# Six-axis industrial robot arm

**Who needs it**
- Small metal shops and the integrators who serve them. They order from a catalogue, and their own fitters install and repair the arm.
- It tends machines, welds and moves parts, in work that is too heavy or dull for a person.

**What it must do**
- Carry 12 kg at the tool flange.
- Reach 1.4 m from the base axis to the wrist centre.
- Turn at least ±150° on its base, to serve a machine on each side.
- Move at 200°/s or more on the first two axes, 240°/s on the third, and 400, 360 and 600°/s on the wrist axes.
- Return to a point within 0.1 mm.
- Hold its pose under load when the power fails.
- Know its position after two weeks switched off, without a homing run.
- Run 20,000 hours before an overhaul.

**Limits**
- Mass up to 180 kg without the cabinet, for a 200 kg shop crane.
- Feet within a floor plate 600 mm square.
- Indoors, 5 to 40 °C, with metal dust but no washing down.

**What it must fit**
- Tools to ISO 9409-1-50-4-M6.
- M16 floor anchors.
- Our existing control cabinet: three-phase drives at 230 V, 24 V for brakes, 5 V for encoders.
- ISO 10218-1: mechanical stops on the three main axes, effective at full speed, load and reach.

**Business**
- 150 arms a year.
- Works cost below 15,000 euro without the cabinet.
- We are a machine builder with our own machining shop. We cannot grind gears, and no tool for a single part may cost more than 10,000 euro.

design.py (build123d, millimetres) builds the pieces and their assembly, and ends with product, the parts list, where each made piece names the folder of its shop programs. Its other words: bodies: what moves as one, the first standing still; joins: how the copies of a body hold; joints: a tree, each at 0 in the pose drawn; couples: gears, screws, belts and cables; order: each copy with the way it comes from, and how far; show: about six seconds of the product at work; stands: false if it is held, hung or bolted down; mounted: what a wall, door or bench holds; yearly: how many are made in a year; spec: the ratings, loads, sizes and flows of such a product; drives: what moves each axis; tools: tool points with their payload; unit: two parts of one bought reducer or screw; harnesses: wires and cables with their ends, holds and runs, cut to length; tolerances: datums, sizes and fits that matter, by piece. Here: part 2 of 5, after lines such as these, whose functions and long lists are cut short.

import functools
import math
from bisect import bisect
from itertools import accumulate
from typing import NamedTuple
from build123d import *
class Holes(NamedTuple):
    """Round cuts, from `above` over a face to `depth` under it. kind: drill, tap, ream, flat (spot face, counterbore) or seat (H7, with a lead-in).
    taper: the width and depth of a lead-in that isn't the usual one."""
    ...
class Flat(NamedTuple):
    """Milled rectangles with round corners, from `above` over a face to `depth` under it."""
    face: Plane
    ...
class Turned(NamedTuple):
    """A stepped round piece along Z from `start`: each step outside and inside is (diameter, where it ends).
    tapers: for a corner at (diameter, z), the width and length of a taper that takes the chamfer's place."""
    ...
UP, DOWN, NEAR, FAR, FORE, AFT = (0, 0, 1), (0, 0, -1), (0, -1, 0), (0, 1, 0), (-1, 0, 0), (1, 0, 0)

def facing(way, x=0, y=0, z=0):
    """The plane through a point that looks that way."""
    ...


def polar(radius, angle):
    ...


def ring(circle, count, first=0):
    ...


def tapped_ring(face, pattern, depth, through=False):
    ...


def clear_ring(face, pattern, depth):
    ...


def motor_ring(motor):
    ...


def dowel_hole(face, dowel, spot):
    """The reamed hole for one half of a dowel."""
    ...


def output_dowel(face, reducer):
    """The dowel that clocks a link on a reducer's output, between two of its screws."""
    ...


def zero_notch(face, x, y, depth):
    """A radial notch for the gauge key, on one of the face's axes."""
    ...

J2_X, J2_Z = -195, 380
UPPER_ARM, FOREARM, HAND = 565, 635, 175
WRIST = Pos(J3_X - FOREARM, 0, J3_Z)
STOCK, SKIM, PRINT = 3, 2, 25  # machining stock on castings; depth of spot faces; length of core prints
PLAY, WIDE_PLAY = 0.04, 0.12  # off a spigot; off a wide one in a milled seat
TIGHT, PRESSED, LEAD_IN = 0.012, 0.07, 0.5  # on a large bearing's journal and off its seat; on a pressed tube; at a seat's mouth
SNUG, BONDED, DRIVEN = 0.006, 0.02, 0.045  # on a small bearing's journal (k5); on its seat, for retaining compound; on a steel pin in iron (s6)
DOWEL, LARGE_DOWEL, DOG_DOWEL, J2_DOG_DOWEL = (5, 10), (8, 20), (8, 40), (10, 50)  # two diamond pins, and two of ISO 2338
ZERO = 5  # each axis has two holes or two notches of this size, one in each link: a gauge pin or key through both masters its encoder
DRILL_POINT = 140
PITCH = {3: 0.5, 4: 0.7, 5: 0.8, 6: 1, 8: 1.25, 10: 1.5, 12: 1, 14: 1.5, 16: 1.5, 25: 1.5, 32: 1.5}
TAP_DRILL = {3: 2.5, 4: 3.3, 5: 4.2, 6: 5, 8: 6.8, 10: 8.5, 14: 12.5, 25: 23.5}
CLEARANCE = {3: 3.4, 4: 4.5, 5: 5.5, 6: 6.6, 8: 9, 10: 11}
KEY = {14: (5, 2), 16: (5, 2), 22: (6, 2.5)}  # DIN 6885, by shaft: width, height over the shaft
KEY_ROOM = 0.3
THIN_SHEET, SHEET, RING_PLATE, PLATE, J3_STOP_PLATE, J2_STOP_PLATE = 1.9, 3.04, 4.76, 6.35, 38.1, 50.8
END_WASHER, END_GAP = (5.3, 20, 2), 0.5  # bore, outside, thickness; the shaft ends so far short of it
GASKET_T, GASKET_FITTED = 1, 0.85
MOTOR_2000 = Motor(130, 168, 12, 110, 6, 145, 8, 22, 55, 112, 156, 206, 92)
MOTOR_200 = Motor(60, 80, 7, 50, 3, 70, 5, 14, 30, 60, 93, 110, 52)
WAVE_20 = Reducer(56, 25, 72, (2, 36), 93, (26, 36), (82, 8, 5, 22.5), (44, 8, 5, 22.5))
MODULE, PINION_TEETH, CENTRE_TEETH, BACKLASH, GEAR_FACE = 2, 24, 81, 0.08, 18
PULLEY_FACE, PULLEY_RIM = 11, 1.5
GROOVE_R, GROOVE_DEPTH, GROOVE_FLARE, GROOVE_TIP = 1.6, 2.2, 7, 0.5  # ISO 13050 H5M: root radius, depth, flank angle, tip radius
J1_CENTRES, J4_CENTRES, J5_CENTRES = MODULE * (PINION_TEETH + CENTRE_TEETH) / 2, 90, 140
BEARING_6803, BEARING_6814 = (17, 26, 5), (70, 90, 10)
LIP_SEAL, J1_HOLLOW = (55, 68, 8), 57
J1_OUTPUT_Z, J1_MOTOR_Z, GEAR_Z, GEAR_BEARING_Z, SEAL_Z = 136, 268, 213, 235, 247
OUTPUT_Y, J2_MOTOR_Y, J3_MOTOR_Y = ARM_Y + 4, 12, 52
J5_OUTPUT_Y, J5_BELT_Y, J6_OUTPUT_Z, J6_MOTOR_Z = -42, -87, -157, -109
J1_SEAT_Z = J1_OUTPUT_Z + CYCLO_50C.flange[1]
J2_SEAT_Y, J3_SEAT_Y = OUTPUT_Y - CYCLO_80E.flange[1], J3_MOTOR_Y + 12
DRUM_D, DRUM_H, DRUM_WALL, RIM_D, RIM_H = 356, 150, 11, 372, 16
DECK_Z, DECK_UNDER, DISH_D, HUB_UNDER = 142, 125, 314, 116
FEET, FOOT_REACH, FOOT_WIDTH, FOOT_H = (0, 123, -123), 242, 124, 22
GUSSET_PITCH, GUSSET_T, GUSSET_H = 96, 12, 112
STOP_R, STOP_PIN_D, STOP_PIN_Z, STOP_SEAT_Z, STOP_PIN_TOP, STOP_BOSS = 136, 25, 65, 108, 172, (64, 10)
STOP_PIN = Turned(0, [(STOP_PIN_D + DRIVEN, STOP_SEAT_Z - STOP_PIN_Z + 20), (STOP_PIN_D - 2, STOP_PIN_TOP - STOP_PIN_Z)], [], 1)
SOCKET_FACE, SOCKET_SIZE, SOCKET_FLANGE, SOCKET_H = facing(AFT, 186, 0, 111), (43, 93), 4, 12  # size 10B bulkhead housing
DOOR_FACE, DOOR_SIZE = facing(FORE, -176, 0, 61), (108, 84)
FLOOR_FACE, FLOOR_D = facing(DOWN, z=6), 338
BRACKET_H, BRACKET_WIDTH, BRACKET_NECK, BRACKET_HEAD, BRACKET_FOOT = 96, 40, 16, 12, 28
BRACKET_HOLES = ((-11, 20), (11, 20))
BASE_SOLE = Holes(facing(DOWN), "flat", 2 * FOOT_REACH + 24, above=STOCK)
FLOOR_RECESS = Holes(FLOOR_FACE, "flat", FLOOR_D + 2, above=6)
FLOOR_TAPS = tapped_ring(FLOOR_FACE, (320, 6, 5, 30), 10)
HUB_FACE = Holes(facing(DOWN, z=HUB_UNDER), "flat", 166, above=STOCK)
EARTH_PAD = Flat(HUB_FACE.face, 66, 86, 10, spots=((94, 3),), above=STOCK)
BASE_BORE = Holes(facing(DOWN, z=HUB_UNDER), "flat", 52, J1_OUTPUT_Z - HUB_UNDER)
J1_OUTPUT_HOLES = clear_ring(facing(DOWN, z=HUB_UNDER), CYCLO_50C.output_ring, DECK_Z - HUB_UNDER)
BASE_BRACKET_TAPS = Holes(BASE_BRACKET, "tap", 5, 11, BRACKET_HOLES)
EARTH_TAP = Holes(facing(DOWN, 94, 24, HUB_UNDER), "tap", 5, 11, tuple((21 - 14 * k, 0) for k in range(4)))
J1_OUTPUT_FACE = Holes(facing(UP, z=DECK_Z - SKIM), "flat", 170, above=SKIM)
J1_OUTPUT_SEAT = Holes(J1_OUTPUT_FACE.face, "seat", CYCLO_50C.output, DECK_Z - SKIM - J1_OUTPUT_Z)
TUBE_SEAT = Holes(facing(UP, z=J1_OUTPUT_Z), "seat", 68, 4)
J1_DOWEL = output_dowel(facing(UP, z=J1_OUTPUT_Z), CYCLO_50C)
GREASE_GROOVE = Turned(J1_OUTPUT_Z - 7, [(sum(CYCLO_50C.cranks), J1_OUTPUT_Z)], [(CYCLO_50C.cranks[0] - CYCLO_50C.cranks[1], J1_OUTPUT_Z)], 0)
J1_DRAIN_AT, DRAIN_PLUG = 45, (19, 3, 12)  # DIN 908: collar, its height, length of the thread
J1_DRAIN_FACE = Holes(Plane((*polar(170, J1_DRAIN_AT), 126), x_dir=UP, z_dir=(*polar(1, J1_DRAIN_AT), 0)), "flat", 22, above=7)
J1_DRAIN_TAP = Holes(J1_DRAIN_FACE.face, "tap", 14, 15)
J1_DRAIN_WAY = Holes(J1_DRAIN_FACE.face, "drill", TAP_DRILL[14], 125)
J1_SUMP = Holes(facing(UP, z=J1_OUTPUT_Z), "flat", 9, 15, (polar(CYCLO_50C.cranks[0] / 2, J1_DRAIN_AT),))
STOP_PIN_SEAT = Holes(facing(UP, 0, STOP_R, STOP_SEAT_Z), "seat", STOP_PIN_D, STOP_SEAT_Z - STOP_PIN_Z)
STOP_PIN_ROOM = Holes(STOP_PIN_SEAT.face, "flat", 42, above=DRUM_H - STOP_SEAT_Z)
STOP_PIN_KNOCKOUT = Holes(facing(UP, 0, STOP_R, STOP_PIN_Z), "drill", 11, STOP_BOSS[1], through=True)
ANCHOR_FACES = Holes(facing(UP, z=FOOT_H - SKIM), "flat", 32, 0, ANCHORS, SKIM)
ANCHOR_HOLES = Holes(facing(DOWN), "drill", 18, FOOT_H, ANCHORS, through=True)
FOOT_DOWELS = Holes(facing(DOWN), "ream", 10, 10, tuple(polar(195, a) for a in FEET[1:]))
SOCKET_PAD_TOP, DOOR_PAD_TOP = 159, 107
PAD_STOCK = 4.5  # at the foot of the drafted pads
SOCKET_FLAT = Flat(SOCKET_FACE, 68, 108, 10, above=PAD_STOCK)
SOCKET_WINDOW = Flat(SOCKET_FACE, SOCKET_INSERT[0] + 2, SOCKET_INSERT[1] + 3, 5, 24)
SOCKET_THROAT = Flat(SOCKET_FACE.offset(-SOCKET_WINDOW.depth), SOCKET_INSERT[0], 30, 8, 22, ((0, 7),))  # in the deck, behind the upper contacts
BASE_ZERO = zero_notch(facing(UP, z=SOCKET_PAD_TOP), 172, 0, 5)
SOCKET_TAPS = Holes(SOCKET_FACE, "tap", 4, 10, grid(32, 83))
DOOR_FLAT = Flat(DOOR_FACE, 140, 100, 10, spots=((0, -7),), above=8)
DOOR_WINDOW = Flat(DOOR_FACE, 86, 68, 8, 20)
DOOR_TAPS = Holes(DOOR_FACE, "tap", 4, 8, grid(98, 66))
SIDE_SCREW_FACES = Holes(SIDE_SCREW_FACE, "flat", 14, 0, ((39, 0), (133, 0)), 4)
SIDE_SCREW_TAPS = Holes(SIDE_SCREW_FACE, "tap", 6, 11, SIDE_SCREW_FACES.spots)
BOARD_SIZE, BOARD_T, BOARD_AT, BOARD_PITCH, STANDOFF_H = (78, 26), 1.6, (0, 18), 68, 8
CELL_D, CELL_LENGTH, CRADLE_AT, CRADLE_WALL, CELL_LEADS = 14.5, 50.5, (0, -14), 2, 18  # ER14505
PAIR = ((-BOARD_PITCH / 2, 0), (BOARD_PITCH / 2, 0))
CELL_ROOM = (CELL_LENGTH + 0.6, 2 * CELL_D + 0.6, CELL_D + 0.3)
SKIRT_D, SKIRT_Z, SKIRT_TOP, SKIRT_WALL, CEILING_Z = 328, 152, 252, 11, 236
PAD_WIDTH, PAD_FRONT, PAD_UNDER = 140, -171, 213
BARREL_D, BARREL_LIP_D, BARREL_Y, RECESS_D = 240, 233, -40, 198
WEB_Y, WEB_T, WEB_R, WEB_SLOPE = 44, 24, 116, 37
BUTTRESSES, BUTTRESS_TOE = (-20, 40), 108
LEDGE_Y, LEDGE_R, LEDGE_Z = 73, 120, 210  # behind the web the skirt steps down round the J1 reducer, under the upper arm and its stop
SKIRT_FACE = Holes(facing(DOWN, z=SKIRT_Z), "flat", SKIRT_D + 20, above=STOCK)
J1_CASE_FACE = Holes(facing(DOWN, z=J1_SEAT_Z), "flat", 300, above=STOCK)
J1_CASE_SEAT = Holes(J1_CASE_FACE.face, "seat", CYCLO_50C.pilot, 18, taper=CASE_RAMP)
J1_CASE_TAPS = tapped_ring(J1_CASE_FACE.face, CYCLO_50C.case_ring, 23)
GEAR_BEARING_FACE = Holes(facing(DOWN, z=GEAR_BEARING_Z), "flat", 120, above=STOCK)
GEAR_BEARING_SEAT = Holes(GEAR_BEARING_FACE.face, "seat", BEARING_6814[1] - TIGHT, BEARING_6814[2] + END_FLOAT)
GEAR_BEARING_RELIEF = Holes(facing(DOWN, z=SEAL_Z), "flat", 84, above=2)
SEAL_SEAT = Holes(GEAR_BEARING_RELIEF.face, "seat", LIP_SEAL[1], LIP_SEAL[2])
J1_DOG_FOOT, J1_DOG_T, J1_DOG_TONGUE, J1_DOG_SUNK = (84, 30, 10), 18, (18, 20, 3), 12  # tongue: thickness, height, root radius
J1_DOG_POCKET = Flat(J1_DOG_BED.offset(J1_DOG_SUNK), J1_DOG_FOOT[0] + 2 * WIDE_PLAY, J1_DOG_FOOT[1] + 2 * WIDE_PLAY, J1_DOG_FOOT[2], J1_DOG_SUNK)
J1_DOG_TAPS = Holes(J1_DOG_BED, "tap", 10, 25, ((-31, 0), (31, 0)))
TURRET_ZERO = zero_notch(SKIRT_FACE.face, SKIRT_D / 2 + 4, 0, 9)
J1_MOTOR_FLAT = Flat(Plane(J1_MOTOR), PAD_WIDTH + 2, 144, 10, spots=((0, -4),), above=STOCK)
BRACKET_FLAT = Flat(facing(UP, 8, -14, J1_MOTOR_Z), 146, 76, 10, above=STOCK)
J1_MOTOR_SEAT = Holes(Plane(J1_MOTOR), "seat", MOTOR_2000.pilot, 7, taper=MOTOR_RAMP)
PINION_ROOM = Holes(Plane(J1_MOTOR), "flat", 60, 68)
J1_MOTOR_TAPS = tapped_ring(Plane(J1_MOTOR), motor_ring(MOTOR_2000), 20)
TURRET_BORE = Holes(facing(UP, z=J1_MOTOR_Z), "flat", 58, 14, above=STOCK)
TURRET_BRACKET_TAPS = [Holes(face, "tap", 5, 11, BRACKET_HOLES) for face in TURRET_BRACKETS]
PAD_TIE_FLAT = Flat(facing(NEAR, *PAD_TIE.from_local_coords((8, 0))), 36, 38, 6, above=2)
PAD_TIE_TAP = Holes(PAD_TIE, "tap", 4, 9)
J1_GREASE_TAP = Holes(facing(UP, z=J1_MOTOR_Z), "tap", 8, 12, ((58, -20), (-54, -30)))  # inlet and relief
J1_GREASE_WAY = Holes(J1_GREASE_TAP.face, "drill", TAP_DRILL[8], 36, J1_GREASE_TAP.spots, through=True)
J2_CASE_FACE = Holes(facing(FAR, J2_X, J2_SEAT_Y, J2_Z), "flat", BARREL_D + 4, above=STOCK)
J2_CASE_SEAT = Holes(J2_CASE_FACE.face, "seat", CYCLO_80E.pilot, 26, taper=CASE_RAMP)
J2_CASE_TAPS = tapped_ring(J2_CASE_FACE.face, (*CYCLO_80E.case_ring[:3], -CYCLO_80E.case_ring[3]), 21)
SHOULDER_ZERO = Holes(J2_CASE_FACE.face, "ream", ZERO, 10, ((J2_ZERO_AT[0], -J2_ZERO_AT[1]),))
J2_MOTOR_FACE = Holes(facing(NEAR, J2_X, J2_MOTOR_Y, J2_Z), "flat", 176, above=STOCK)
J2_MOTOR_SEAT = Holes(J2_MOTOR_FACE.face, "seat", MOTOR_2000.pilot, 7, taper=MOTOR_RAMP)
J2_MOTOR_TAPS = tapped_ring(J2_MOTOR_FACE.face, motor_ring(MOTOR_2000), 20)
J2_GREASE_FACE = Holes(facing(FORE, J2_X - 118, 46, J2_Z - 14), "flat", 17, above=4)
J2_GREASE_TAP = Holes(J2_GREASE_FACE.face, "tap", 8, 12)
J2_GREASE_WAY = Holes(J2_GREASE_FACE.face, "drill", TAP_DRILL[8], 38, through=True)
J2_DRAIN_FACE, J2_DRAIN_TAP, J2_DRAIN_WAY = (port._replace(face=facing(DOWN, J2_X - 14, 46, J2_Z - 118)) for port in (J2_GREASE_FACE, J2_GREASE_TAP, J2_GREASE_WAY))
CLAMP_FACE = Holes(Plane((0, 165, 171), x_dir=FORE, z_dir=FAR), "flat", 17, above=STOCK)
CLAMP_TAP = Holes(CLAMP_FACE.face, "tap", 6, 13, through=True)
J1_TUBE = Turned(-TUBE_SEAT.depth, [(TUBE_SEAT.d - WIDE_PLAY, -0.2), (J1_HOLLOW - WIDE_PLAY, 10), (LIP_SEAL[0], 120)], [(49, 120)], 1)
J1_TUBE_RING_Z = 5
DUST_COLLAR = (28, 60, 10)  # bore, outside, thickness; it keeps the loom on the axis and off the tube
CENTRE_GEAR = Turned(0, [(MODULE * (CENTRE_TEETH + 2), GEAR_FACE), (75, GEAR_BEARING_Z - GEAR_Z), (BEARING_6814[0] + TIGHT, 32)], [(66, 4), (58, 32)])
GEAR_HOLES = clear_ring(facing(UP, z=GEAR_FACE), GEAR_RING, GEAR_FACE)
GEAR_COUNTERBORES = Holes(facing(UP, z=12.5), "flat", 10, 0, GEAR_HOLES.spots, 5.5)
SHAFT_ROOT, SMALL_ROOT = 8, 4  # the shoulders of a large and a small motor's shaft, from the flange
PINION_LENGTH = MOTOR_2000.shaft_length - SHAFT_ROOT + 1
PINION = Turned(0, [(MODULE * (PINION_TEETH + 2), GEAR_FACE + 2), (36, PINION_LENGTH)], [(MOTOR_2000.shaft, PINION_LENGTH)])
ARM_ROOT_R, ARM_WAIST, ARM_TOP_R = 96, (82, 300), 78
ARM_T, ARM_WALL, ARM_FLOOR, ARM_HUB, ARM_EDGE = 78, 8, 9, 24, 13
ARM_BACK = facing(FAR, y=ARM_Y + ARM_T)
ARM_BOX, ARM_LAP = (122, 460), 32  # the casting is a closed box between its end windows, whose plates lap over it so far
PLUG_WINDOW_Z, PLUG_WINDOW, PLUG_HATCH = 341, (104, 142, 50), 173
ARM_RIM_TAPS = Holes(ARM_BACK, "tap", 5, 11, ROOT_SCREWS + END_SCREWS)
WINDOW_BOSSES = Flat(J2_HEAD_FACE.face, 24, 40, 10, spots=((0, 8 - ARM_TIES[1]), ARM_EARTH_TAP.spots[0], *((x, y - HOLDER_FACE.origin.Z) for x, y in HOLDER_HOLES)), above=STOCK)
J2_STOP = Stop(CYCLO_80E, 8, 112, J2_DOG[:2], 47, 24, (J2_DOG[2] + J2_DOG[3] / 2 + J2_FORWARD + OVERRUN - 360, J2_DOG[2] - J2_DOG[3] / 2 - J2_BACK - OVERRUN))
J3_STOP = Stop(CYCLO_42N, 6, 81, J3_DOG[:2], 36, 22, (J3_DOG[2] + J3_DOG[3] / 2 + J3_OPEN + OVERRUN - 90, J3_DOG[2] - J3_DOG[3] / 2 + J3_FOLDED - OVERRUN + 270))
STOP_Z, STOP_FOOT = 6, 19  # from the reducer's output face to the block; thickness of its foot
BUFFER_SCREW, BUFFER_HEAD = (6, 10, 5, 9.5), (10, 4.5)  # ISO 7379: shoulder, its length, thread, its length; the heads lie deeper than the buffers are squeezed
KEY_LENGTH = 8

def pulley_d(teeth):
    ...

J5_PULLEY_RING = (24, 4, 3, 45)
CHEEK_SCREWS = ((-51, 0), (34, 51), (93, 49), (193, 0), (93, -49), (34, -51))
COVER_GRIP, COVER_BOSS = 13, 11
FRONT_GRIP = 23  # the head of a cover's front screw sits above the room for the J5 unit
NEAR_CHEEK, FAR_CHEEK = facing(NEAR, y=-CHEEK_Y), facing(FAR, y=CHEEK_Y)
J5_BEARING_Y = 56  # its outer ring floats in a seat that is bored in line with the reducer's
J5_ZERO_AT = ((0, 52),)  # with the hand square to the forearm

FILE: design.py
DRAIN_FACES = [Holes(facing(UP, 126, 0, 57), "flat", 13, above=3), Holes(facing(DOWN, 129, 0, -57), "flat", 13, above=3)]
DRAIN_TAPS = [Holes(spot.face, "tap", 6, 12, through=True) for spot in DRAIN_FACES]
COVER_RIM = Flat(facing(DOWN), 330, 160, 32, spots=((75, 0),), above=STOCK)
COVER_HOLES = Holes(facing(DOWN), "drill", CLEARANCE[3], COVER_GRIP, CHEEK_SCREWS[1:], through=True)
COVER_COUNTERBORES = Holes(facing(UP, z=COVER_GRIP), "flat", 6.5, 0, COVER_HOLES.spots, 26)
FRONT_HOLE = COVER_HOLES._replace(depth=FRONT_GRIP, spots=CHEEK_SCREWS[:1])
FRONT_COUNTERBORE = COVER_COUNTERBORES._replace(face=facing(UP, z=FRONT_GRIP), spots=FRONT_HOLE.spots, above=16)
COVER_RELIEFS = [Holes(facing(DOWN), "flat", WAVE_20.flange_d + 1.5, 19), Holes(facing(DOWN, z=34.5), "flat", 33, above=2)]  # round the J5 unit; over its pulley's screws
COVERS = [WRIST * face.offset(GASKET_FITTED).location for face in (NEAR_CHEEK, FAR_CHEEK)]

# distance from the wrist centre toward the flange, then as for the elbow
WRIST_ROWS = [(-67, -67, 67, -49, 49, 5, 0), (30, -65, 65, -49, 49, 4.5, 0), (62, -60, 60, -49, 49, 3, 0), (90, -54, 54, -49, 49, 2.2, 0), (114, -49, 49, -49, 49, 2, 0)]
WRIST_AXIS, WRIST_END_Z, WRIST_WALL, MOTOR_POCKET = Plane((0, 0, 0), x_dir=DOWN, z_dir=FAR), -111, 7, 63
J5_RECESS = Holes(facing(NEAR, y=J5_OUTPUT_Y - 1.5), "flat", 76, above=7)
J5_OUTPUT_SEAT = Holes(J5_RECESS.face, "seat", WAVE_20.output, 1.5)
J5_OUTPUT_HOLES = clear_ring(facing(NEAR, y=J5_OUTPUT_Y), WAVE_20.output_ring, 11)
J5_HEAD_FACE = Holes(facing(FAR, y=J5_OUTPUT_Y + 6), "flat", 53.5, above=5)
J5_DOWEL = output_dowel(J5_OUTPUT_HOLES.face, WAVE_20)  # the drill breaks through, the reamer does not: the pin cannot work inward
WRIST_ZERO = Holes(facing(FAR, y=WRIST_ROWS[0][4]), "ream", ZERO, 8, J5_ZERO_AT, 1)
TRUNNION_FACE = Holes(facing(FAR, y=46), "flat", 74, above=4)
TRUNNION_SEAT = Holes(TRUNNION_FACE.face, "seat", 54, 15, through=True)
TRUNNION_RING = (62, 4, 4, 45)
TRUNNION_TAPS = tapped_ring(TRUNNION_FACE.face, TRUNNION_RING, 9)
WRIST_FACE = Holes(facing(DOWN, z=WRIST_END_Z), "flat", 120, above=STOCK)
J6_ADAPTER_SEAT = Holes(WRIST_FACE.face, "seat", 92, J6_MOTOR_Z - WRIST_END_Z)
J6_CASE_TAPS = tapped_ring(facing(DOWN, z=J6_MOTOR_Z), WAVE_20.case_ring, 15)
J6_ADAPTER_DOWEL = dowel_hole(J6_CASE_TAPS.face, DOWEL, (-39, 0))
WRIST_PLUG_AT = -12
WRIST_PLUG_FACE = Holes(Plane(Rot(0, 0, WRIST_PLUG_AT) * facing(AFT, 51, 0, -94).location), "flat", 9, above=4)
WRIST_PLUG_TAP = Holes(WRIST_PLUG_FACE.face, "tap", 4, 12, through=True)

# The trunnion's pilot only guides it in: its bearing sets it on the axis before its screws are tightened
JOURNAL_Z = J5_BEARING_Y - TRUNNION_FACE.face.origin.Y
TRUNNION = Turned(-5, [(TRUNNION_SEAT.d - 0.8, 0), (BEARING_6814[0] + TIGHT, JOURNAL_Z + BEARING_6814[2]), (75, 23)], [(44, 23)], 1)
TRUNNION_HOLES = clear_ring(facing(UP, z=23), TRUNNION_RING, 23)
WAVE_BORE, WAVE_HUB = 48, (16, 30)  # the size 20 unit's input pilot, and where its wave generator lies
# The J5 input shaft runs in two spread bearings, back to back: the wave generator's screw clamps their inner rings, and a wave washer pushes the outer ones apart
J5_BEARINGS_Z, WAVE_WASHER = (32, 45.5), (23, 25.8, 0.3, 1.5)  # bore, outside, thickness, fitted height
J5_NOSE_Z, J5_SPACERS_Z, J5_HEAD_Z = J5_BEARINGS_Z[1] + BEARING_6803[2], J5_BEARINGS_Z[0] + BEARING_6803[2], 55.5
J5_INNER_SPACER = Turned(J5_SPACERS_Z, [(19.5, J5_BEARINGS_Z[1])], [(BEARING_6803[0] + 0.1, J5_BEARINGS_Z[1])], 0.2)
J5_WASHER_Z = J5_BEARINGS_Z[1] - WAVE_WASHER[3]
J5_OUTER_SPACER = Turned(J5_SPACERS_Z, [(BEARING_6803[1] - PLAY, J5_WASHER_Z)], [(WAVE_WASHER[0], J5_WASHER_Z)], 0.2)
J5_CAP = Turned(31, [(WAVE_BORE - PLAY, WAVE_20.flange[1]), (WAVE_20.flange_d, 44), (34, J5_NOSE_Z)], [(23, J5_BEARINGS_Z[0]), (BEARING_6803[1] + BONDED, J5_NOSE_Z)])
J5_CAP_HOLES = clear_ring(facing(UP, z=44), WAVE_20.case_ring, 8)
J5_CAP_COUNTERBORES = Holes(facing(UP, z=39), "flat", 9, 0, J5_CAP_HOLES.spots, 5)
J5_SHAFT = Turned(WAVE_HUB[0] + END_GAP, [(14 - PLAY / 2, J5_BEARINGS_Z[0] + 0.3), (BEARING_6803[0] + SNUG, J5_NOSE_Z), (19.5, J5_NOSE_Z + 1), (32, J5_HEAD_Z),
                                          (14 - PLAY / 2, J5_HEAD_Z + 2.5)], [], 0.3)
J5_KEYSEAT = Flat(facing(AFT, 7), 5, KEY_LENGTH, 2.5, 3, ((0, 23),))
J5_SHAFT_TAPS = tapped_ring(facing(UP, z=J5_HEAD_Z), J5_PULLEY_RING, 4, True)
J5_GENERATOR_TAP = Holes(facing(DOWN, z=J5_SHAFT.start), "tap", 5, 11)
J6_SPACER = Turned(WAVE_HUB[1], [(24, J6_MOTOR_Z - J6_OUTPUT_Z - SMALL_ROOT)], [(MOTOR_200.shaft + 0.1, J6_MOTOR_Z - J6_OUTPUT_Z - SMALL_ROOT)], 0.3)
J6_ADAPTER = Turned(33, [(WAVE_BORE - PLAY, WAVE_20.flange[1]), (96, 45.8), (J6_ADAPTER_SEAT.d - PLAY, J6_MOTOR_Z - J6_OUTPUT_Z)],
                    [(26, 44), (MOTOR_200.pilot, J6_MOTOR_Z - J6_OUTPUT_Z)])
J6_ADAPTER_HOLES = clear_ring(facing(UP, z=J6_MOTOR_Z - J6_OUTPUT_Z), WAVE_20.case_ring, 12)
J6_MOTOR_TAPS = tapped_ring(J6_ADAPTER_HOLES.face, motor_ring(MOTOR_200), 12, True)
J6_ADAPTER_PIN, ADAPTER_ZERO = J6_ADAPTER_DOWEL._replace(face=J6_ADAPTER_HOLES.face), zero_notch(facing(DOWN, z=WAVE_20.flange[1]), 0, -52, 6)

# ISO 9409-1-50-4-M6
TOOL_FACE = facing(DOWN, z=-HAND - J6_OUTPUT_Z)
TOOL_STEP = (63, 7)  # the outer register and its height
TOOL_FLANGE = Turned(TOOL_FACE.origin.Z, [(TOOL_STEP[0], TOOL_FACE.origin.Z + TOOL_STEP[1]), (85, -3), (66, 1.5)], [(31.5, TOOL_FACE.origin.Z + 6), (20, 0), (WAVE_20.output, 1.5)], 1, {(85, -3): (3, 3)})
TOOL_TAPS = tapped_ring(TOOL_FACE, (50, 4, 6, 45), 10)
TOOL_PIN = Holes(TOOL_FACE, "ream", 6, 8, ((25, 0),))
TOOL_HOLES = clear_ring(TOOL_FACE, WAVE_20.output_ring, -TOOL_FACE.origin.Z)
TOOL_COUNTERBORES = Holes(facing(DOWN, z=-12), "flat", 9, 0, TOOL_HOLES.spots, 6)
J6_DOWEL, TOOL_ZERO = output_dowel(facing(UP), WAVE_20), zero_notch(TOOL_FACE.offset(-TOOL_STEP[1]), 0, -47, 5)


# ------------------------------------------------------------------ features

def section_of(turned):
    """The outside and the inside of a turned piece as (radius, z) from its start to its end, with the outer corners chamfered."""
    chains = []
    for steps, out in ((turned.outside, 1), (turned.inside, -1)):
        points, z = [], turned.start
        for k, (d, end) in enumerate(steps):
            for at, way, other in ((z, 1, k - 1), (end, -1, k + 1)):
                drop = out * (d - steps[other][0]) / 2 if 0 <= other < len(steps) else math.inf
                c = min(turned.chamfer, drop / 2, (end - z) / 3) if d and drop > 0 else 0
                width, length = turned.tapers.get((d, at), (c, c))
                points += [(d / 2 - out * width, at), (d / 2, at + way * length)][::way] if c else [(d / 2, at)]
            z = end
        chains.append(points or [(0, turned.start), (0, turned.outside[-1][1])])
    return chains


def revolved(points, face=Plane.XY, mode=Mode.ADD):
    """Revolves (radius, z) or (radius, z, fillet) about the face's normal."""
    with BuildSketch(mode=Mode.PRIVATE) as half:
        rounded_polygon(points)
    return revolve(face * (Plane.XZ * half.sketch), Axis(face.origin, face.z_dir), mode=mode)


def rounded_polygon(points):
    """In a sketch: a polygon whose corners (x, y, radius) are filleted."""
    corners = [p[:2] for p in points]
    clockwise = sum((b[0] - a[0]) * (b[1] + a[1]) for a, b in zip(corners, corners[1:] + corners[:1])) > 0
    shape = Face(Wire.make_polygon(corners[::-1] if clockwise else corners))
    for x, y, radius in (p for p in points if len(p) == 3):
        shape = shape.fillet_2d(radius, [shape.vertices().sort_by_distance((x, y, 0))[0]])
    add(shape)


def turn(turned, face=Plane.XY, mode=Mode.ADD):
    outside, inside = section_of(turned)
    revolved(outside + inside[::-1], face, mode)


def rod(d, start, end, face=Plane.XY, spots=((0, 0),), mode=Mode.ADD, draft=0):
    with BuildSketch(face.offset(start), mode=Mode.PRIVATE) as circles:
        with Locations(*spots):
            Circle(d / 2)
    return extrude(circles.sketch, abs(end - start), face.z_dir * math.copysign(1, end - start), taper=draft, mode=mode)


def pad(size, start, end, face=Plane.XY, spots=((0, 0),), mode=Mode.ADD, draft=0):
    """Extrudes rectangles (length, width, corner radius); one with full round ends is a slot."""
    length, width, radius = size
    with BuildSketch(face.offset(start), mode=Mode.PRIVATE) as outlines:
        with Locations(*spots):
            if 2 * radius < min(length, width):
                RectangleRounded(length, width, radius) if radius else Rectangle(length, width)
            else:
                SlotOverall(max(length, width), 2 * radius, rotation=90 * (width > length))
    return extrude(outlines.sketch, abs(end - start), face.z_dir * math.copysign(1, end - start), taper=draft, mode=mode)


def prism(points, start, end, face=Plane.XY, mode=Mode.ADD, draft=0):
    with BuildSketch(face.offset(start), mode=Mode.PRIVATE) as outline:
        rounded_polygon(points)
    return extrude(outline.sketch, abs(end - start), face.z_dir * math.copysign(1, end - start), taper=draft, mode=mode)


def drilled(holes):
    """Diameter and full depth of the drill that opens a drilled, tapped or reamed hole."""
    if holes.kind == "tap":
        return TAP_DRILL[holes.d], holes.depth + (4 if holes.through else 3) * PITCH[holes.d]
    if holes.kind == "ream":
        return round(holes.d - 0.2, 1), holes.depth + 2
    return holes.d, holes.depth + holes.through


def cut_depth(holes):
    """How deep the last tool of a hole goes."""
    return holes.depth + holes.through * (2 * PITCH[holes.d] if holes.kind == "tap" else 1)


def point_of(d):
    return d / 2 / math.tan(math.radians(DRILL_POINT / 2))


def machine(*features):
    """Cuts holes and flats from the part that is being built."""
    cuts = []
    for feature in features:
        if isinstance(feature, Flat):
            cuts += pad(feature[1:4], -feature.depth, feature.above + 0.1, feature.face, feature.spots, Mode.PRIVATE).solids()
            continue
        r, top, bottom = feature.d / 2, feature.above + 0.1 * bool(feature.above), -cut_depth(feature)
        width, length = feature.taper or (LEAD_IN, LEAD_IN)
        wall = [(r + width, top), (r, -length), (r, bottom)] if feature.kind == "seat" else [(r, top), (r, bottom)]
        floor = [(0, bottom)]
        if feature.kind in ("drill", "tap", "ream"):
            d, depth = drilled(feature)
            floor = [(d / 2, bottom), (d / 2, -depth)] * (d != feature.d) + [(0, -depth - point_of(d))]
        tool = revolved([(0, top), *wall, *floor], mode=Mode.PRIVATE)
        cuts += [place * tool for place in places(feature)]
    add(cuts, mode=Mode.SUBTRACT)


def places(feature, lift=0, frame=Location()):
    """Where each hole of a pattern lies, lifted off its face."""
    return [frame * feature.face.location * Pos(u, v, lift) for u, v in feature.spots]


def keyway(bore, start, end):
    width, height = KEY[bore]
    pad((bore / 2 + height + KEY_ROOM, width, 0), start, end, spots=(((bore / 2 + height + KEY_ROOM) / 2, 0),), mode=Mode.SUBTRACT)


def sector(inner, outer, middle, span):
    """In a sketch: part of a ring."""
    first, last = middle - span / 2, middle + span / 2
    with BuildLine(mode=Mode.PRIVATE) as rim:
        ThreePointArc(polar(outer, first), polar(outer, middle), polar(outer, last))
        Line(polar(outer, last), polar(inner, last))
        ThreePointArc(polar(inner, last), polar(inner, middle), polar(inner, first))
        Line(polar(inner, first), polar(outer, first))
    make_face(rim.edges())


def cut_gear_teeth(teeth, width):
    """Involute teeth of 20 degrees, with one tooth on +X."""
    pitch_r = MODULE * teeth / 2
    base_r, root_r, past_tip = pitch_r * math.cos(math.radians(20)), pitch_r - 1.25 * MODULE, pitch_r + 1.1 * MODULE
    involute = lambda r: math.tan(a := math.acos(min(base_r / r, 1))) - a
    half_gap = lambda r: math.degrees((math.pi * MODULE / 2 + BACKLASH) / (2 * pitch_r) + involute(r) - involute(pitch_r))
    low = max(base_r, root_r)
    flank = [polar(r := low + (past_tip - low) * k / 5, half_gap(r)) for k in range(6)]
    foot = [flank[0]] * (low > root_r) + [polar(root_r, half_gap(root_r))]
    with BuildSketch(mode=Mode.PRIVATE) as gap:
        with BuildLine():
            Spline(flank)
            Spline([(x, -y) for x, y in flank])
            Polyline(*foot, *[(x, -y) for x, y in foot[::-1]])
            Line(flank[-1], (flank[-1][0], -flank[-1][1]))
        make_face()
    extrude([Rot(0, 0, 360 * (k + 0.5) / teeth) * gap.face() for k in range(teeth)], width, UP, mode=Mode.SUBTRACT)


def groove_form(teeth):
    """The +y half of the belt groove on +X: the centres of its root and tip radii, and the normal of the flank between them."""
    r = pulley_d(teeth) / 2
    root, along, normal = Vector(r - GROOVE_DEPTH + GROOVE_R, 0), Vector(polar(1, GROOVE_FLARE)), Vector(polar(1, GROOVE_FLARE + 90))
    beside = root + normal * (GROOVE_R + GROOVE_TIP)
    flank = math.sqrt((r - GROOVE_TIP) ** 2 - beside.dot(normal) ** 2) - beside.dot(along)
    return root, beside + along * flank, normal


def cut_belt_grooves(teeth):
    root, tip, normal = groove_form(teeth)
    out = tip.normalized().rotate(Axis.Z, -8)
    left = [root + normal * GROOVE_R, tip - normal * GROOVE_TIP, tip + (out - normal).normalized() * GROOVE_TIP, tip + out * GROOVE_TIP, tip + out * 2]
    right = [Vector(p.X, -p.Y) for p in left]
    with BuildSketch(mode=Mode.PRIVATE) as groove:
        with BuildLine():
            ThreePointArc(left[0], root - Vector(GROOVE_R, 0), right[0])
            for side in (left, right):
                Line(*side[:2])
                ThreePointArc(*side[1:4])
            Polyline(left[3], left[4], right[4], right[3])
        make_face()
    extrude([Rot(0, 0, 360 * k / teeth) * groove.face() for k in range(teeth)], PULLEY_FACE, UP, mode=Mode.SUBTRACT)


# ------------------------------------------------------------------ lofted bodies

def cross_section(x, y0, y1, z0, z1, n, mid, slope, side):
    """The outline across X at x: y0 to y1 wide at height mid, z0 to z1 high. n: 2 an ellipse, 3 full, 6 nearly square; (above, below) if they differ. Both halves lean in from mid by slope, the draft."""
    y, half, edges = (y0 + y1) / 2, (y1 - y0) / 2, []
    for high, power in zip((z1 - mid, z0 - mid), n if isinstance(n, tuple) else (n, n)):
        if abs(high) < 1e-6:
            edges.append(Edge.make_line((x, y1, mid), (x, y0, mid)))
            continue
        lean = min(slope * abs(high), 0.6 * half)
        turns = [k * math.pi / 400 for k in range(401)]
        rise = [abs(math.sin(t)) ** (2 / power) if 0 < k < 400 else 0 for k, t in enumerate(turns)]
        fine = [Vector(x, y + (half - lean * r) * math.copysign(abs(math.cos(t)) ** (2 / power), math.cos(t)), mid + high * r) for t, r in zip(turns, rise)]
        run = [0, *accumulate((b - a).length for a, b in zip(fine, fine[1:]))]
        spots = [(bisect(run, s := run[-1] * k / 12) - 1, s) for k in range(1, 12)]
        points = [fine[0], *(fine[i] + (fine[i + 1] - fine[i]) * ((s - run[i]) / (run[i + 1] - run[i])) for i, s in spots), fine[-1]]
        ways = [Vector(0, -lean, way * high).normalized() * (run[-1] / 12) for way in (1, -1)]
        edges.append(Edge.make_spline(points, ways, parameters=list(range(13)), scale=False))
    return Wire([edges[side < 0], Edge.make_line((x, y0, mid), (x, y1, mid))] if side else edges)


def rounded(s, depth, how):
    """Rows that close the end s over depth: a "dome", a barrel about "y" or "z" (which narrows at its tip, for draft), or "flat" with an edge of that radius."""
    x, y0, y1, z0, z1, n, mid = s
    y, out = (y0 + y1) / 2, []
    for f in (0.12, 0.2, 0.3, 0.4, 0.5, 0.6, 0.7, 0.8, 0.87, 0.93, 0.97, 0.99, 1):
        fy, fz = {"dome": (f, f), "y": (1, f), "z": (f, 1 - (1 - f) ** 4 * 1.3), "flat": (1, 1)}[how]
        edge = abs(depth) * (1 - f) * (how == "flat")
        out.append((x + depth * (1 - math.sqrt(1 - f * f)), y + (y0 - y) * fy + edge, y + (y1 - y) * fy - edge, mid + (z0 - mid) * fz + edge, mid + (z1 - mid) * fz - edge, n, mid))
    return out


def even(rows):
    """Rows at even steps, on curves that pass through the given ones and never overshoot them: a loft through uneven sections bulges."""
    flat = [(*r[:5], *(r[5] if isinstance(r[5], tuple) else (r[5], r[5])), r[6]) for r in rows]
    steps = [math.hypot(b[0] - a[0], max(abs(v - u) for u, v in zip(a[1:5], b[1:5]))) for a, b in zip(flat, flat[1:])]
    rates = [[(v - u) / h for u, v in zip(a, b)] for a, b, h in zip(flat, flat[1:], steps)]
    slopes = [rates[0], *([2 * p * q / (p + q) if p * q > 0 else 0 for p, q in zip(a, b)] for a, b in zip(rates, rates[1:])), rates[-1]]
    out, count = [], min(max(round(sum(steps) / 15), 20), 40)
    for i in range(count):
        s, k = i * sum(steps) / (count - 1), 0
        while k < len(steps) - 1 and s > steps[k]:
            s, k = s - steps[k], k + 1
        t, h = s / steps[k], steps[k]
        r = [(1 + 2 * t) * (1 - t) ** 2 * a + t * (1 - t) ** 2 * h * p + t * t * (3 - 2 * t) * b + t * t * (t - 1) * h * q for a, b, p, q in zip(flat[k], flat[k + 1], slopes[k], slopes[k + 1])]
        out.append((*r[:5], (r[5], r[6]), r[7]))
    return out


def laid(rows, wall, start, end, past):
    rows = [(*r[:5], r[5] if len(r) > 5 else 2.5, r[6] if len(r) > 6 else (r[3] + r[4]) / 2) for r in rows]
    if wall:
        slope = lambda k, i: (rows[min(k + 1, len(rows) - 1)][i] - rows[max(k - 1, 0)][i]) / (rows[min(k + 1, len(rows) - 1)][0] - rows[max(k - 1, 0)][0])
        rows = [(r[0], *(r[i] + wall * math.hypot(1, slope(k, i)) * (1 if i % 2 else -1) for i in range(1, 5)), *r[5:]) for k, r in enumerate(rows)]
    for way, how in ((1, start), (-1, end)):
        first, rest = (rows[0], rows[1:]) if way > 0 else (rows[-1], rows[-2::-1])
        first = (first[0] + way * (wall if how else -past * bool(wall)), *first[1:])
        rows = ((rounded(first, way * max(how[0] - wall, 1), how[1]) if how else [first]) + rest)[::way]
    return even(rows)


def body(rows, wall=0.0, start=None, end=None, side=0, past=1.0, draft=1.5, at=Plane.XY):
    """A smooth solid along X through rows (x, y0, y1, z0, z1, n, mid); n and mid may be left off; mid = z0 (a flat bottom) is for solid bodies with square or dome ends only.
    start, end: (depth, "dome", "y", "z" or "flat") closes that end inside the first or last x, round or with an edge radius, and the next row lies further in than depth; None cuts it square and leaves it open.
    With wall: the room inside, which runs past an open end. side: 1 or -1 gives only what lies above or below mid; a room then reaches 1 past it, so that a half shell is the one less the other. at: where X, Y and Z lie."""
    rows = [(*r[:6], r[6] - side * bool(wall)) for r in laid(rows, wall, start, end, past)]
    near = [(rows[max(k - 1, 0)], rows[min(k + 1, len(rows) - 1)]) for k in range(len(rows))]
    steep = [min(math.hypot(1, max(abs(b[1] - a[1]), abs(b[2] - a[2])) / (b[0] - a[0])), 4) for a, b in near]
    return Solid.make_loft([at * cross_section(*r, math.tan(math.radians(draft)) * s, side) for r, s in zip(rows, steep)])


# ------------------------------------------------------------------ base

@functools.cache
def base_outside():
    r = DRUM_D / 2
    with BuildPart() as gusset:
        for z, reach, thickness in ((FOOT_H - 4, FOOT_REACH - 4, GUSSET_T + 2), (GUSSET_H + 8, r - 15, GUSSET_T - 2)):
            with BuildSketch(Plane.XY.offset(z)):
                with Locations(((reach + 145) / 2, 0)):
                    RectangleRounded(reach - 145, thickness, 4)
        loft()
    with BuildPart() as foot:
        pad((100, FOOT_WIDTH, 8), -STOCK, FOOT_H, spots=((FOOT_REACH - 50, 0),), draft=2)
        fillet(foot.edges().group_by(Axis.Z)[-1], 3)
        add([Pos(0, side * GUSSET_PITCH / 2) * gusset.part for side in (-1, 1)])
        fillet(foot.edges(Select.NEW), 2.5)
    with BuildPart() as pads:  # for the connector and the battery door
        for face, depth, width, top in ((SOCKET_FACE, 22, 65, SOCKET_PAD_TOP), (DOOR_FACE, 34, 122, DOOR_PAD_TOP)):
            pad((depth, width, 6), -STOCK, top, spots=((face.offset(PAD_STOCK - depth / 2).origin.X, 0),), draft=1)
            fillet(pads.edges().filter_by_position(Axis.Z, top - 1, top + 1), 2)
    with BuildPart() as outside:
        revolved([(0, -STOCK), (RIM_D / 2, -STOCK), (RIM_D / 2 - 0.5, RIM_H, 4), (r, RIM_H, 3), (r - 2.5, DRUM_H, 7), (0, DRUM_H)])
        add([Rot(0, 0, a) * foot.part for a in FEET])
        fillet(outside.edges(Select.NEW), 2.2)
        add(pads.solids())
        revolved([(0, DECK_Z), (DISH_D / 2 - 1, DECK_Z, 4), (DISH_D / 2 + 2, DRUM_H + 18), (0, DRUM_H + 18)], mode=Mode.SUBTRACT)
    return outside.part


@functools.cache
def base_core():
    inner = DRUM_D / 2 - DRUM_WALL
    with BuildPart() as core:
        revolved([(0, -STOCK), (inner, -STOCK), (inner - 3, DECK_UNDER, 8), (84, DECK_UNDER, 4), (76, HUB_UNDER - STOCK), (0, HUB_UNDER - STOCK)])
        rod(26, DECK_UNDER, -STOCK, spots=ring(326, 6, 30), mode=Mode.SUBTRACT, draft=1.5)  # columns for the floor cover
        pad((58, 78, 10), DECK_UNDER, HUB_UNDER - STOCK, spots=((94, -3),), mode=Mode.SUBTRACT, draft=3)  # for bracket and earth screws
        pad((STOP_BOSS[0], 90, 30), DECK_UNDER, STOP_PIN_Z - STOP_BOSS[1], spots=((0, STOP_R + 15),), mode=Mode.SUBTRACT, draft=1.5)  # for the stop pin
        pad((110, 26, 0), DECK_UNDER, HUB_UNDER - STOCK, Plane.XY.rotated((0, 0, J1_DRAIN_AT)), ((120, 0),), Mode.SUBTRACT, 5)  # round the grease drain
        for angle in (120, 180, 240, 300):  # ribs under the deck
            pad((100, 11, 0), DECK_UNDER, HUB_UNDER + 1, Plane.XY.rotated((0, 0, angle)), ((120, 0),), Mode.SUBTRACT, 5)
    return core.part

def make_base():
    with BuildPart() as base:
        add(base_outside())
        add(base_core(), mode=Mode.SUBTRACT)
        machine(BASE_SOLE, FLOOR_RECESS, FLOOR_TAPS, HUB_FACE, EARTH_PAD, BASE_BORE, J1_OUTPUT_HOLES, BASE_BRACKET_TAPS, EARTH_TAP, ANCHOR_HOLES, FOOT_DOWELS)
        machine(J1_OUTPUT_FACE, J1_OUTPUT_SEAT, TUBE_SEAT, J1_DOWEL, STOP_PIN_ROOM, STOP_PIN_SEAT, STOP_PIN_KNOCKOUT, BASE_ZERO, ANCHOR_FACES)
        machine(SOCKET_FLAT, SOCKET_WINDOW, SOCKET_THROAT, SOCKET_TAPS, DOOR_FLAT, DOOR_WINDOW, DOOR_TAPS, SIDE_SCREW_FACES, SIDE_SCREW_TAPS)
        turn(GREASE_GROOVE, mode=Mode.SUBTRACT)
        machine(J1_SUMP, J1_DRAIN_FACE, J1_DRAIN_WAY, J1_DRAIN_TAP)
    return base.part


def make_floor_cover():
    with BuildPart() as cover:
        rod(FLOOR_D, 0, THIN_SHEET)
        rod(CLEARANCE[5], 0, THIN_SHEET, spots=FLOOR_TAPS.spots, mode=Mode.SUBTRACT)
    return cover.part


def make_battery_door():
    with BuildPart() as door:
        with BuildSketch():
            RectangleRounded(*DOOR_SIZE, 6)
            with Locations(*DOOR_TAPS.spots):
                Circle(CLEARANCE[4] / 2, mode=Mode.SUBTRACT)
            with Locations(BOARD_AT), Locations(*PAIR):
                Circle(4.2 / 2, mode=Mode.SUBTRACT)  # self-clinching standoffs
            with Locations(CRADLE_AT), Locations(*PAIR):
                Circle(CLEARANCE[3] / 2, mode=Mode.SUBTRACT)
        extrude(amount=THIN_SHEET)
    return door.part


def make_door_gasket():
    with BuildPart() as gasket:
        with BuildSketch():
            RectangleRounded(*DOOR_SIZE, 6)
            RectangleRounded(DOOR_WINDOW.length, DOOR_WINDOW.width, DOOR_WINDOW.radius, mode=Mode.SUBTRACT)
            with Locations(*DOOR_TAPS.spots):
                Circle(CLEARANCE[4] / 2, mode=Mode.SUBTRACT)
        extrude(amount=GASKET_T)
    return gasket.part


def make_cell_cradle():
    length, width, height = CELL_ROOM
    with BuildPart() as cradle:
        pad((BOARD_PITCH + 10, width + 2 * CRADLE_WALL, 6), 0, height + CRADLE_WALL)
        pad((length, width, 0), 0, height, mode=Mode.SUBTRACT)
        pad((10, 24, 3), 0, height + CRADLE_WALL, spots=((CELL_LEADS, 0),), mode=Mode.SUBTRACT)
        rod(CLEARANCE[3], 0, height + CRADLE_WALL, spots=PAIR, mode=Mode.SUBTRACT)
    return cradle.part


def make_battery_board():
    with BuildPart() as board:
        pad((*BOARD_SIZE, 0), 0, BOARD_T)
        rod(3.2, 0, BOARD_T, spots=PAIR, mode=Mode.SUBTRACT)
    return board.part


def bracket_half_outline():
    """The right half of the cable bracket's upright, as (across, height)."""
    half, neck = BRACKET_WIDTH / 2, BRACKET_NECK / 2
    return [(half, 22), (neck, 34), (neck, BRACKET_H - BRACKET_HEAD, 2), (half, BRACKET_H - BRACKET_HEAD, 3), (half, BRACKET_H, 3)]


def make_cable_bracket():
    half = [(BRACKET_WIDTH / 2, 0), *bracket_half_outline()]
    with BuildPart() as bracket:
        prism([(0, 0, 2 * SHEET), (BRACKET_FOOT, 0), (BRACKET_FOOT, SHEET), (SHEET, SHEET, SHEET), (SHEET, BRACKET_H), (0, BRACKET_H)], -BRACKET_WIDTH, BRACKET_WIDTH, Plane.YZ)
        prism(half + [(-p[0], *p[1:]) for p in half[::-1]], -BRACKET_FOOT, 0, Plane.XZ, Mode.INTERSECT)
        rod(CLEARANCE[5], 0, SHEET, spots=BRACKET_HOLES, mode=Mode.SUBTRACT)
    return bracket.part


# ------------------------------------------------------------------ turret

J2_AXIS = facing(FAR, J2_X, 0, J2_Z)


def ledge(wall=0):
    """The room over the step in the skirt; with a wall, what the core leaves out for it."""
    r, y, z, top = LEDGE_R - wall, LEDGE_Y - wall, LEDGE_Z - wall, SKIRT_TOP + 2
    with BuildPart() as room:
        revolved([(r - 1.5, top), (r, z, 6), (SKIRT_D, z), (SKIRT_D, top)])
        prism([(y, top), (y + 1.5, z - 1, 6), (SKIRT_D, z - 1), (SKIRT_D, top)], -SKIRT_D, SKIRT_D, Plane.YZ, Mode.INTERSECT)
    return room.part


@functools.cache
def turret_outside():
    r, bottom, pad_top = SKIRT_D / 2, SKIRT_Z - STOCK, J1_MOTOR_Z + STOCK
    crest_x, crest_z = J2_X + polar(WEB_R, WEB_SLOPE)[1], J2_Z + polar(WEB_R, WEB_SLOPE)[0]
    outline = [(crest_x, crest_z), (J2_X - 25, J2_Z - WEB_R + 6), (-160, 253, 12), (-112, 190), (r, 190), (r, crest_z - (r - crest_x) * math.tan(math.radians(WEB_SLOPE)))]
    with BuildPart() as web:
        prism(outline, -2 * WEB_Y - WEB_T, 0, Plane.XZ)
        pad((600, WEB_T + 6, 0), 185, 500, spots=((0, WEB_Y + WEB_T / 2),), mode=Mode.INTERSECT, draft=1)
        fillet(web.edges().filter_by(GeomType.LINE).sort_by(SortBy.LENGTH)[-2:], 7)
        with BuildPart(mode=Mode.INTERSECT):
            rod(SKIRT_D - 7, 185, 500, draft=1)
            pad((300, 300, 0), 185, 500, spots=((-150, 0),))
    with BuildPart() as flare:  # blends the barrel into the web
        revolved([(100, WEB_Y - 44), (BARREL_LIP_D / 2, WEB_Y - 44), (BARREL_D / 2 + 1, WEB_Y - 2, 30), (160, WEB_Y + 4), (100, WEB_Y + 4)], J2_AXIS)
        prism([(x - 4, z - 5) for x, z in (outline[0], outline[-1])] + [(-100, 225), (-150, 255), outline[1]], -WEB_Y - WEB_T, 10, Plane.XZ, Mode.INTERSECT)
    with BuildPart() as motor_pad:
        prism([(-150, 180), (PAD_FRONT - 3, PAD_UNDER + 3), (PAD_FRONT - 3, pad_top), (32, pad_top), (38, 262), (WEB_Y + 5, 262), (WEB_Y + 5, 180)], -r, r, Plane.YZ)
        pad((PAD_WIDTH + 3, 3 - 2 * PAD_FRONT, 6), 180, pad_top, mode=Mode.INTERSECT, draft=1)
    with BuildPart() as neck:  # under the barrel, open toward the J1 axis
        pad((82, 84, 22), SKIRT_TOP - 12, 335, spots=((-116, 16),), draft=3)
        pad((80, 70, 10), SKIRT_TOP, 335, spots=((-102, 25),), mode=Mode.SUBTRACT)
    with BuildPart() as buttresses:  # behind the web
        for x in BUTTRESSES:
            prism([(WEB_Y + 10, 240), (BUTTRESS_TOE, 240), (WEB_Y + 10, 350 - x / 2)], x - 10, x + 10, Plane.YZ)
        pad((15, 300, 0), 240, 380, spots=[(x, 0) for x in BUTTRESSES], mode=Mode.INTERSECT, draft=1.2)
    with BuildPart() as outside:
        revolved([(0, bottom), (r, bottom), (r - 3, SKIRT_TOP, 13), (0, SKIRT_TOP)])
        add(web.part)
        fillet(outside.edges(Select.NEW), 4)
        add(ledge(), mode=Mode.SUBTRACT)
        for x, top in ((r - 4, 228), (4 - r, 205)):  # zero mark bosses
            pad((12, 30, 3), bottom, top, spots=((x, 0),), draft=1)
        pad((26, 16, 3), bottom, CLAMP_FACE.face.origin.Z + 12, spots=((0, r - 4),), draft=1)  # for the conduit clamp
        add([neck.part, motor_pad.part, flare.part, *buttresses.solids()])
        revolved([(0, BARREL_Y), (BARREL_LIP_D / 2, BARREL_Y, 7), (BARREL_D / 2, WEB_Y), (BARREL_D / 2, J2_SEAT_Y + STOCK), (0, J2_SEAT_Y + STOCK)], J2_AXIS)
        revolved([(0, BARREL_Y), (RECESS_D / 2 + 2, BARREL_Y), (RECESS_D / 2, BARREL_Y + 2), (RECESS_D / 2 - 3, J2_MOTOR_Y - STOCK, 6), (30, J2_MOTOR_Y - STOCK),
                  (32, 39, 4), (90, 39, 3), (92, J2_SEAT_Y + STOCK), (0, J2_SEAT_Y + STOCK)], J2_AXIS, Mode.SUBTRACT)
    return outside.part


@functools.cache
def turret_core():
    inner, bottom, seat = SKIRT_D / 2 - SKIRT_WALL, SKIRT_Z - STOCK, J1_SEAT_Z - STOCK
    with BuildPart() as core:
        revolved([(0, bottom), (inner, bottom), (inner - 3, CEILING_Z, 8), (118, CEILING_Z, 8), (114, seat), (88, seat), (86, CEILING_Z, 2),
                  (58, CEILING_Z), (55, GEAR_BEARING_Z - STOCK), (0, GEAR_BEARING_Z - STOCK)])
        pad((120, 80, 20), CEILING_Z + 1, seat, spots=((0, -132),), mode=Mode.SUBTRACT, draft=2)  # round the pinion and the stop dog
        add(ledge(SKIRT_WALL), mode=Mode.SUBTRACT)
        rod(PINION_ROOM.d - 2 * STOCK, J1_MOTOR_Z - PINION_ROOM.depth + STOCK, CEILING_Z + 2, spots=((0, -J1_CENTRES),))
    return core.part


def make_turret():
    with BuildPart() as turret:
        add(turret_outside())
        add(turret_core(), mode=Mode.SUBTRACT)
        machine(SKIRT_FACE, J1_CASE_FACE, J1_CASE_SEAT, J1_CASE_TAPS, GEAR_BEARING_FACE, GEAR_BEARING_SEAT, GEAR_BEARING_RELIEF, SEAL_SEAT)
        machine(J1_DOG_POCKET, J1_DOG_TAPS, TURRET_ZERO, SHOULDER_ZERO)
        machine(J1_MOTOR_FLAT, BRACKET_FLAT, J1_MOTOR_SEAT, PINION_ROOM, J1_MOTOR_TAPS, TURRET_BORE, *TURRET_BRACKET_TAPS, J1_GREASE_WAY, J1_GREASE_TAP)
        machine(J2_CASE_FACE, J2_CASE_SEAT, J2_CASE_TAPS, J2_MOTOR_FACE, J2_MOTOR_SEAT, J2_MOTOR_TAPS, CLAMP_FACE, CLAMP_TAP, PAD_TIE_FLAT, PAD_TIE_TAP)
        machine(J2_GREASE_FACE, J2_GREASE_WAY, J2_GREASE_TAP, J2_DRAIN_FACE, J2_DRAIN_WAY, J2_DRAIN_TAP)
    return turret.part


def make_j1_cable_tube():
    with BuildPart() as tube:
        turn(J1_TUBE)
        o_ring_groove(J1_HOLLOW, J1_TUBE_RING_Z)
    return tube.part


def make_dust_collar():
    bore, outside, thickness = DUST_COLLAR
    with BuildPart() as collar:
        rod(outside, 0, thickness)
        rod(bore, 0, thickness, mode=Mode.SUBTRACT)
    return collar.part


def make_centre_gear():
    with BuildPart() as gear:
        turn(CENTRE_GEAR)
        machine(GEAR_HOLES, GEAR_COUNTERBORES)
        cut_gear_teeth(CENTRE_TEETH, GEAR_FACE)
    return gear.part


def make_j1_pinion():
    with BuildPart() as pinion:
        turn(PINION)
        keyway(MOTOR_2000.shaft, 0, PINION_LENGTH)
        cut_gear_teeth(PINION_TEETH, PINION.outside[0][1])
    return pinion.part


def make_j1_stop_pin():
    with BuildPart() as pin:
        turn(STOP_PIN)
    return pin.part


def make_j1_stop_dog():
    thickness, height, root = J1_DOG_TONGUE
    half = [(J1_DOG_FOOT[0], 0), (J1_DOG_FOOT[0], J1_DOG_T), (thickness / 2, J1_DOG_T, root), (thickness / 2, J1_DOG_T + height)]
    with BuildPart() as dog:
        pad(J1_DOG_FOOT, 0, J1_DOG_T + height)
        prism(half + [(-p[0], *p[1:]) for p in half[::-1]], -J1_DOG_FOOT[1], J1_DOG_FOOT[1], Plane.XZ, Mode.INTERSECT)
        machine(*dog_holes(J1_DOG_TAPS, J1_DOG_T))
    return dog.part


def stop_faces(stop):
    """The two faces of a stop block's foot, and its seat round the reducer."""
    under, d = stop.reducer.flange[0] - STOP_Z, 2 * stop.foot + 4
    return (Holes(facing(UP, z=under), "flat", d, above=stop.thick - under), Holes(facing(DOWN, z=under - STOP_FOOT), "flat", d, above=under - STOP_FOOT),
            Holes(facing(UP, z=under), "flat", stop.reducer.pilot + 0.6, STOP_FOOT, through=True))


def stop_holes(stop):
    """A stop block is held by the first screws of its reducer's case."""
    holes = clear_ring(stop_faces(stop)[0].face, stop.reducer.case_ring, STOP_FOOT)
    return holes._replace(spots=holes.spots[:stop.screws])


def buffer_places(stop, block=Location()):
    """A buffer's back lies on its own +X, against the lug."""
    first, last = stop.faces
    return [block * Rot(0, 0, last - stop.buffer), block * Rot(0, 0, first + stop.buffer) * facing(DOWN, z=stop.thick).location]


def buffer_taps(stop, place=Location()):
    inner, outer = stop.radii
    face = Plane(place * facing(FAR, inner + (outer - inner) / 3, 0, stop.thick / 2).location)
    return Holes(face, "tap", BUFFER_SCREW[2], 12, ((0, -stop.thick / 4), (0, stop.thick / 4)))


def buffer_holes(stop):
    """For the shoulders and the heads of its two screws."""
    (shoulder, length, *_), taps = BUFFER_SCREW, buffer_taps(stop)
    floor = taps.face.offset(length)
    return Holes(floor, "drill", shoulder + 0.1, length, taps.spots, through=True), Holes(floor, "flat", BUFFER_HEAD[0] + 0.5, 0, taps.spots, polar(stop.radii[1], stop.buffer)[1] - length)


def stop_outline(stop):
    """Foot and lug, with stock in the seat."""
    inner, (_, count, _, first), (low, high) = stop.reducer.pilot / 2 - SKIM, stop.reducer.case_ring, stop.faces
    with BuildSketch(mode=Mode.PRIVATE) as outline:
        sector(inner, stop.foot, first + 180 * (stop.screws - 1) / count, 360 * (stop.screws - 0.5) / count)
        sector(inner, stop.radii[1], (low + high) / 2, high - low - 2 * stop.buffer)
        fillet([corner for corner in outline.vertices() if abs(math.hypot(corner.X, corner.Y) - stop.foot) < 0.01], 3.5)
    return outline.sketch


def stop_block(stop):
    with BuildPart() as block:
        extrude(stop_outline(stop), stop.thick, UP)
        machine(*stop_faces(stop), stop_holes(stop), *[buffer_taps(stop, place) for place in buffer_places(stop)])
    return block.part


def stop_buffer(stop):
    with BuildPart() as buffer:
        with BuildSketch():
            sector(*stop.radii, stop.buffer / 2, stop.buffer)
        extrude(amount=stop.thick)
        machine(*buffer_holes(stop))
    return buffer.part


def make_j2_stop_block():
    return stop_block(J2_STOP)


def make_j3_stop_block():
    return stop_block(J3_STOP)


def make_j2_stop_buffer():
    return stop_buffer(J2_STOP)


def make_j3_stop_buffer():
    return stop_buffer(J3_STOP)


# ------------------------------------------------------------------ upper arm

def arm_outline(inset=0):
    """The arm as seen on its open side: J2 at the origin, J3 toward -y."""
    root, waist, top = ARM_ROOT_R - inset, ARM_WAIST[0] - inset, ARM_TOP_R - inset
    half = [(root + 4, root, root - 1), (waist, -ARM_WAIST[1], 3000), (top, -UPPER_ARM - top, top - 1)]
    return half + [(-x, y, r) for x, y, r in half[::-1]]


@functools.cache
def upper_arm_outside():
    with BuildPart() as outside:
        prism(arm_outline(), STOCK, -ARM_T, ARM_BACK, draft=1)
        fillet(outside.edges().group_by(Axis.Y)[0], ARM_EDGE)
    return outside.part


@functools.cache
def upper_arm_core():
    floor, hubs, (start, end) = ARM_FLOOR - ARM_T, ARM_HUB + STOCK - ARM_T, ARM_BOX
    with BuildPart() as core:
        prism(arm_outline(ARM_WALL), STOCK, floor, ARM_BACK, draft=1.5)
        fillet(core.edges().group_by(Axis.Y)[0], 6)
        pad((260, end - start, 0), -ARM_WALL, STOCK, ARM_BACK, ((0, -(start + end) / 2),), Mode.SUBTRACT)  # the back wall
        pad(PLUG_WINDOW, STOCK, -ARM_WALL - 1, ARM_BACK, ((0, -PLUG_WINDOW_Z),), draft=1.5)
        pad((16, 30, 7), floor - 1, hubs, ARM_BACK, WINDOW_BOSSES.spots, Mode.SUBTRACT, 3)
        pad((260, 270, 0), floor - 1, hubs, ARM_BACK, ((0, -28),), Mode.SUBTRACT, 20)
        pad((260, 260, 0), floor - 1, hubs, ARM_BACK, ((0, 14 - UPPER_ARM),), Mode.SUBTRACT, 20)
        rod(21, floor - 1, STOCK, ARM_BACK, ARM_RIM_TAPS.spots, Mode.SUBTRACT, 1.5)
    return core.part
